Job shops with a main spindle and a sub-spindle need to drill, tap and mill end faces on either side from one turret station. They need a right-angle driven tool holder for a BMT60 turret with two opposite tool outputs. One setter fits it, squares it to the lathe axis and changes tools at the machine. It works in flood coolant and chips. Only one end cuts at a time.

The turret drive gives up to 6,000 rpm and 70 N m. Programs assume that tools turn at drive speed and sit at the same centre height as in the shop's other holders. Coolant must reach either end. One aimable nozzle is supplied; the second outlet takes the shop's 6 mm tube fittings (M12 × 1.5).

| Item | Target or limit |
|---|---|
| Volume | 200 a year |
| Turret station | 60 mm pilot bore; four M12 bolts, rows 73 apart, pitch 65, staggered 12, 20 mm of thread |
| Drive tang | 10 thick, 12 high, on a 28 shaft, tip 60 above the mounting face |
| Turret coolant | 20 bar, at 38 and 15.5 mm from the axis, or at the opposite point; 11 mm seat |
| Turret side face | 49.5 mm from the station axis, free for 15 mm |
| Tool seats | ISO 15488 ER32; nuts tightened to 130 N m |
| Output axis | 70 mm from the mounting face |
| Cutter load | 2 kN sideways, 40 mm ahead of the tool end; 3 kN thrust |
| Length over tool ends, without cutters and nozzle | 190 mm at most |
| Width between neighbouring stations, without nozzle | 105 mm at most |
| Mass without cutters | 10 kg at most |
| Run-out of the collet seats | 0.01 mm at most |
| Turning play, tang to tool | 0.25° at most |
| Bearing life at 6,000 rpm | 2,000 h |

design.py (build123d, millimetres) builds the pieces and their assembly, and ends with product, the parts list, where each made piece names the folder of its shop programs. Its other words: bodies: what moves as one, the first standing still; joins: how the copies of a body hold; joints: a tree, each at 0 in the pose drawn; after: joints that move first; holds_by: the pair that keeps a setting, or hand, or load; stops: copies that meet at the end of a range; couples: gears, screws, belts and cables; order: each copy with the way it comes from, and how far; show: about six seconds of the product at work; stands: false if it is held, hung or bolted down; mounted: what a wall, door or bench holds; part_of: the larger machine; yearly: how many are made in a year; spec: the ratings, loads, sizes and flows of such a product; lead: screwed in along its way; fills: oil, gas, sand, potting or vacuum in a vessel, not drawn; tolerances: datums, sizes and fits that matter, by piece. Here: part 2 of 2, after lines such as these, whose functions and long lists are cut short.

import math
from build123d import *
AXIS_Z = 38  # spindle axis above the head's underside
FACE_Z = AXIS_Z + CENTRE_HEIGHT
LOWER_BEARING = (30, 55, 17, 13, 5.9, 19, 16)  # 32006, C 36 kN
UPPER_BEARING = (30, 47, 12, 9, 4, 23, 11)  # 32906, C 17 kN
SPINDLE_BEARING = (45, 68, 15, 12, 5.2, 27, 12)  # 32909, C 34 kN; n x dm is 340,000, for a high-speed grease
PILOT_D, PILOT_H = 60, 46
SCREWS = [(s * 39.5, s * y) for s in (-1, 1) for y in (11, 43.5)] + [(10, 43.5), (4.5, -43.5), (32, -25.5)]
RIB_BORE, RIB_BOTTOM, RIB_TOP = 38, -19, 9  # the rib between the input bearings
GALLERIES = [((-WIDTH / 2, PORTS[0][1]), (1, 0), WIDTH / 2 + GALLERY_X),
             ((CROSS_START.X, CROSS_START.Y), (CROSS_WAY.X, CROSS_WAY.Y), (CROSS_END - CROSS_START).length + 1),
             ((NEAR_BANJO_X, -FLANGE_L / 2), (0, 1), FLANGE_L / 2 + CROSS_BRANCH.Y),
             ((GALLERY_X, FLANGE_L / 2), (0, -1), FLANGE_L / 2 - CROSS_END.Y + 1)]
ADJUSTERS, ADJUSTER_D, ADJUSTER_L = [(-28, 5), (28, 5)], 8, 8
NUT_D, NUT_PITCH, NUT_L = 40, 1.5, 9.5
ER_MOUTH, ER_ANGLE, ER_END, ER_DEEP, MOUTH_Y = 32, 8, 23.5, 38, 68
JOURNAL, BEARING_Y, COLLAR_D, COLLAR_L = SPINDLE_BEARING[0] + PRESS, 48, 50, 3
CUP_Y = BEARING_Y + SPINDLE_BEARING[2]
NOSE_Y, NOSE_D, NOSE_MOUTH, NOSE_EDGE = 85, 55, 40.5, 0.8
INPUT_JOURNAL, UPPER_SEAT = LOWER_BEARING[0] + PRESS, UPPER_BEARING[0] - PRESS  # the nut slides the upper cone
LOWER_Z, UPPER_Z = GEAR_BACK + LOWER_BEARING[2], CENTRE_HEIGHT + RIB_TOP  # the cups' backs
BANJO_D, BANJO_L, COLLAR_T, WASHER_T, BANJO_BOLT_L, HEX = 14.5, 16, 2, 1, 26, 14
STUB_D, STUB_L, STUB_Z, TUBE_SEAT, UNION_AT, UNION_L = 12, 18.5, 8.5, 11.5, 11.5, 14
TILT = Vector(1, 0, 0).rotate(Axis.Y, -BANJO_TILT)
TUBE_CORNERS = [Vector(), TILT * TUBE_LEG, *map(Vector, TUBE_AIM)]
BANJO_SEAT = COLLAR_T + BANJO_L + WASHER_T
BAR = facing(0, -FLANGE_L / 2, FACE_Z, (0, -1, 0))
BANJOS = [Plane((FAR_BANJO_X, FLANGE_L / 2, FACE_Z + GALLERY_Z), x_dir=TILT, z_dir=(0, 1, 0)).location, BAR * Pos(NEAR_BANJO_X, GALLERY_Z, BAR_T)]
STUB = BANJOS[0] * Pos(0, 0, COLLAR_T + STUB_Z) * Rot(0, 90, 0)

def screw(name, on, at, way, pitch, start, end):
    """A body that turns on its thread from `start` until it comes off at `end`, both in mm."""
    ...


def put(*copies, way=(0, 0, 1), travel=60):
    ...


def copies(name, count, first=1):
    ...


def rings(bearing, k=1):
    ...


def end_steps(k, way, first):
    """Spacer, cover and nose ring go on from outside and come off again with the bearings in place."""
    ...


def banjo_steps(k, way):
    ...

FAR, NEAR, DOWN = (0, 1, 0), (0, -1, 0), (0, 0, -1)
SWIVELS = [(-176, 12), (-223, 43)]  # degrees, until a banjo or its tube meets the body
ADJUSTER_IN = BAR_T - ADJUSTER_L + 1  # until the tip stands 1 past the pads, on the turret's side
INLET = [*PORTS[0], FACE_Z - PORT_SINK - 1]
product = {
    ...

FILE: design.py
    "joints": [
        {"name": "drive", "type": "hinge", "on": "frame", "moves": "input", "at": [0, 0, FACE_Z], "axis": [0, 0, 1]},
        {"name": "spindle", "type": "hinge", "on": "frame", "moves": "spindle", "at": [0, 0, AXIS_Z], "axis": FAR},
        *[screw(nut, "spindle", [0, way[1] * MOUTH_Y, AXIS_Z], way, NUT_PITCH, 0, NOSE_Y - MOUTH_Y) for nut, way in (("far nut", FAR), ("near nut", NEAR))],
        *[screw(f"{end} bolt", "frame", at.position, way, 1, 0, BANJO_BOLT_L - BANJO_SEAT) for end, at, way in zip(("far", "near"), BANJOS, (FAR, NEAR))],
        *[{"name": f"{end} banjo", "type": "hinge", "on": "frame", "moves": f"{end} banjo", "at": BANJOS[k - 1].position, "axis": FAR, "range": SWIVELS[k - 1],
           "after": {f"{end} bolt": 90}, "holds_by": [f"Sealing ring-{k}", f"Banjo-{k}"]} for k, end in ((1, "far"), (2, "near"))],
        *[screw(f"adjuster {k}", "frame", (BAR * Pos(at)).position, NEAR, 1.25, -ADJUSTER_IN, ADJUSTER_L) for k, at in enumerate(ADJUSTERS, 1)],
    ],
    # Empty, a nut runs down to the seat's mouth; in use the collet stops it up to 5.3 sooner, and the turret stops the adjusters
    "stops": [{"joint": "far nut", "at": 0, "between": ["Collet nut-1", "Spindle-1"]},
              {"joint": "near nut", "at": 0, "between": ["Collet nut-2", "Spindle-1"]},
              *[{"joint": f"{end} bolt", "at": 0, "between": [f"Hollow bolt-{k}", f"Sealing ring-{k}"]} for k, end in ((1, "far"), (2, "near"))]],
    "couples": [{"follows": "spindle", "drive": "drive", "ratio": -1, "between": ["Spindle-1", "Input shaft-1"]}],
    "order": [
        put("Head-1"),
        {"group": "spindle", "steps": [{"put": ["Spindle-1"]}, put(*rings("Spindle", 1), way=FAR, travel=40)]},
        put("@spindle", way=FAR, travel=160),
        put(*rings("Spindle", 2), way=NEAR, travel=40),
        *end_steps(1, FAR, 1),
        *end_steps(2, NEAR, 5),
        put("Dowel-1", travel=20),
        {"group": "pinion", "steps": [{"put": ["Input shaft-1"]}, put(*rings("Lower"), travel=110)]},
        {"put": ["@pinion"], "path": [[0, 0, 8], [0, 0, 30]], "lead": 300, "at": [0, 0, AXIS_Z]},  # the spiral teeth wind into mesh
        {"group": "flange", "steps": [
            {"put": ["Flange-1"]},
            *[put(f"Gallery plug-{k}", way=(-u, -v, 0), travel=10) for k, (_, (u, v), _) in enumerate(GALLERIES[:2], 1)],
            put("Body O-ring-1", way=DOWN, travel=15),
            put("Pinion shim-1", way=DOWN, travel=30),
            put("Pilot O-ring-1", travel=40)]},
        put("@flange", travel=110),
        put(*copies("Flange screw", len(SCREWS)), "Port plug-1", travel=45),
        put("Input spacer-1", travel=95),
        put(*rings("Upper")),
        put("Preload nut-1"),
        {"group": "ring", "steps": [{"put": ["Retaining ring-1"]}, put("Input seal-1", way=DOWN, travel=25)]},
        put("@ring"),
        put("Grease plug-1", way=DOWN, travel=15),
        {"group": "bar", "steps": [{"put": ["Alignment bar-1"]}, put("Bar O-ring-1", way=FAR, travel=10), put(*copies("Adjusting screw", 2), way=NEAR, travel=10)]},
        put("@bar", way=NEAR, travel=40),
        put(*copies("Bar screw", 2), way=NEAR, travel=30),
        *banjo_steps(1, FAR),
        *banjo_steps(2, NEAR),
        put("Collet nut-1", way=FAR, travel=20),
        put("Collet nut-2", way=NEAR, travel=20),
        {"group": "nozzle", "steps": [{"put": ["Nozzle tube-1"]}, put("Union nut-1", way=-TILT, travel=25), put("Ferrule-1", way=-TILT, travel=20)]},
        put("@nozzle", way=TILT, travel=15),
    ],
    "show": [{"move": {"far nut": 1800, "near nut": 1800}, "seconds": 1},
             {"move": {"far nut": 0, "near nut": 0}, "seconds": 1},
             {"move": {"drive": 1080}, "seconds": 4, "steady": True}],
    "fills": [{"in": "Head-1", "of": "synthetic high-speed grease", "litres": 0.03}],  # gears and bearings; renewed through the plug
    "stands": False,
    "mounted": ["Flange-1"],  # four M12 bolts through head and flange hold it on the turret
    "tolerances": {
        "Flange": {"datums": [[0, 40, 0], [PILOT_D / 2, 0, 15]],
                   "features": [{"at": [PILOT_D / 2, 0, 15], "size": "h6", "ra": 0.4},
                                {"at": [UPPER_BEARING[1] / 2, 0, RIB_TOP + 4], "size": "H6", "position": 0.01},
                                {"at": [LOWER_BEARING[1] / 2, 0, RIB_BOTTOM - 8], "size": "H6", "position": 0.01}]},
        "Head": {"features": [{"at": [SPINDLE_BEARING[1] / 2, s * (CUP_Y - 6), 0], "size": "H6", "position": 0.01} for s in (-1, 1)]},
        "Input shaft": {"features": [{"at": [INPUT_JOURNAL / 2, 0, LOWER_Z - 6], "size": [-0.008, 0.001], "ra": 0.4},  # k5
                                     {"at": [UPPER_SEAT / 2, 0, UPPER_Z + 6], "size": [-0.003, 0.006], "ra": 0.4}]},  # g5
        # k5; each collet cone is ground with the spindle running on these journals, to 0.005 of run-out
        "Spindle": {"features": [{"at": [JOURNAL / 2, 0, s * (CUP_Y - 6)], "size": [-0.008, 0.003], "position": 0.01, "ra": 0.4} for s in (1, -1)]},
    },
    "spec": {
        "rpm": 6000,
        "grams": 9000,
        "mates": [["Flange-1", "BMT60 station"], ["Input shaft-1", "BMT60 drive tang"], ["Banjo-2", "M12x1.5"],
                  *[["Spindle-1", "ER32 chuck", [0, way[1] * MOUTH_Y, AXIS_Z], way] for way in (FAR, NEAR)]],  # ER32 cones; the ERA nuts screw inside the noses
        "loads": [{"joint": "drive", "newton_metres": 70},
                  {"on": "Spindle-1", "newtons": 2000, "way": [1, 0, 0], "at": [0, NOSE_Y + 40, AXIS_Z]},  # on the cutter
                  {"on": "Spindle-1", "newtons": 3000, "way": FAR, "at": [0, -MOUTH_Y, AXIS_Z]},
                  {"in": "Nozzle tube-1", "bar": 20}],
        "flows": [{"of": "coolant", "bar": 20, "in": INLET, "out": out, "bore": 4}
                  for out in ((STUB * Pos(0, 0, TUBE_SEAT)).position + TUBE_CORNERS[-1] - (TUBE_CORNERS[-1] - TUBE_CORNERS[-2]).normalized(),
                              (BANJOS[1] * Pos(STUB_L - 1, 0, COLLAR_T + STUB_Z)).position)],
    },
}
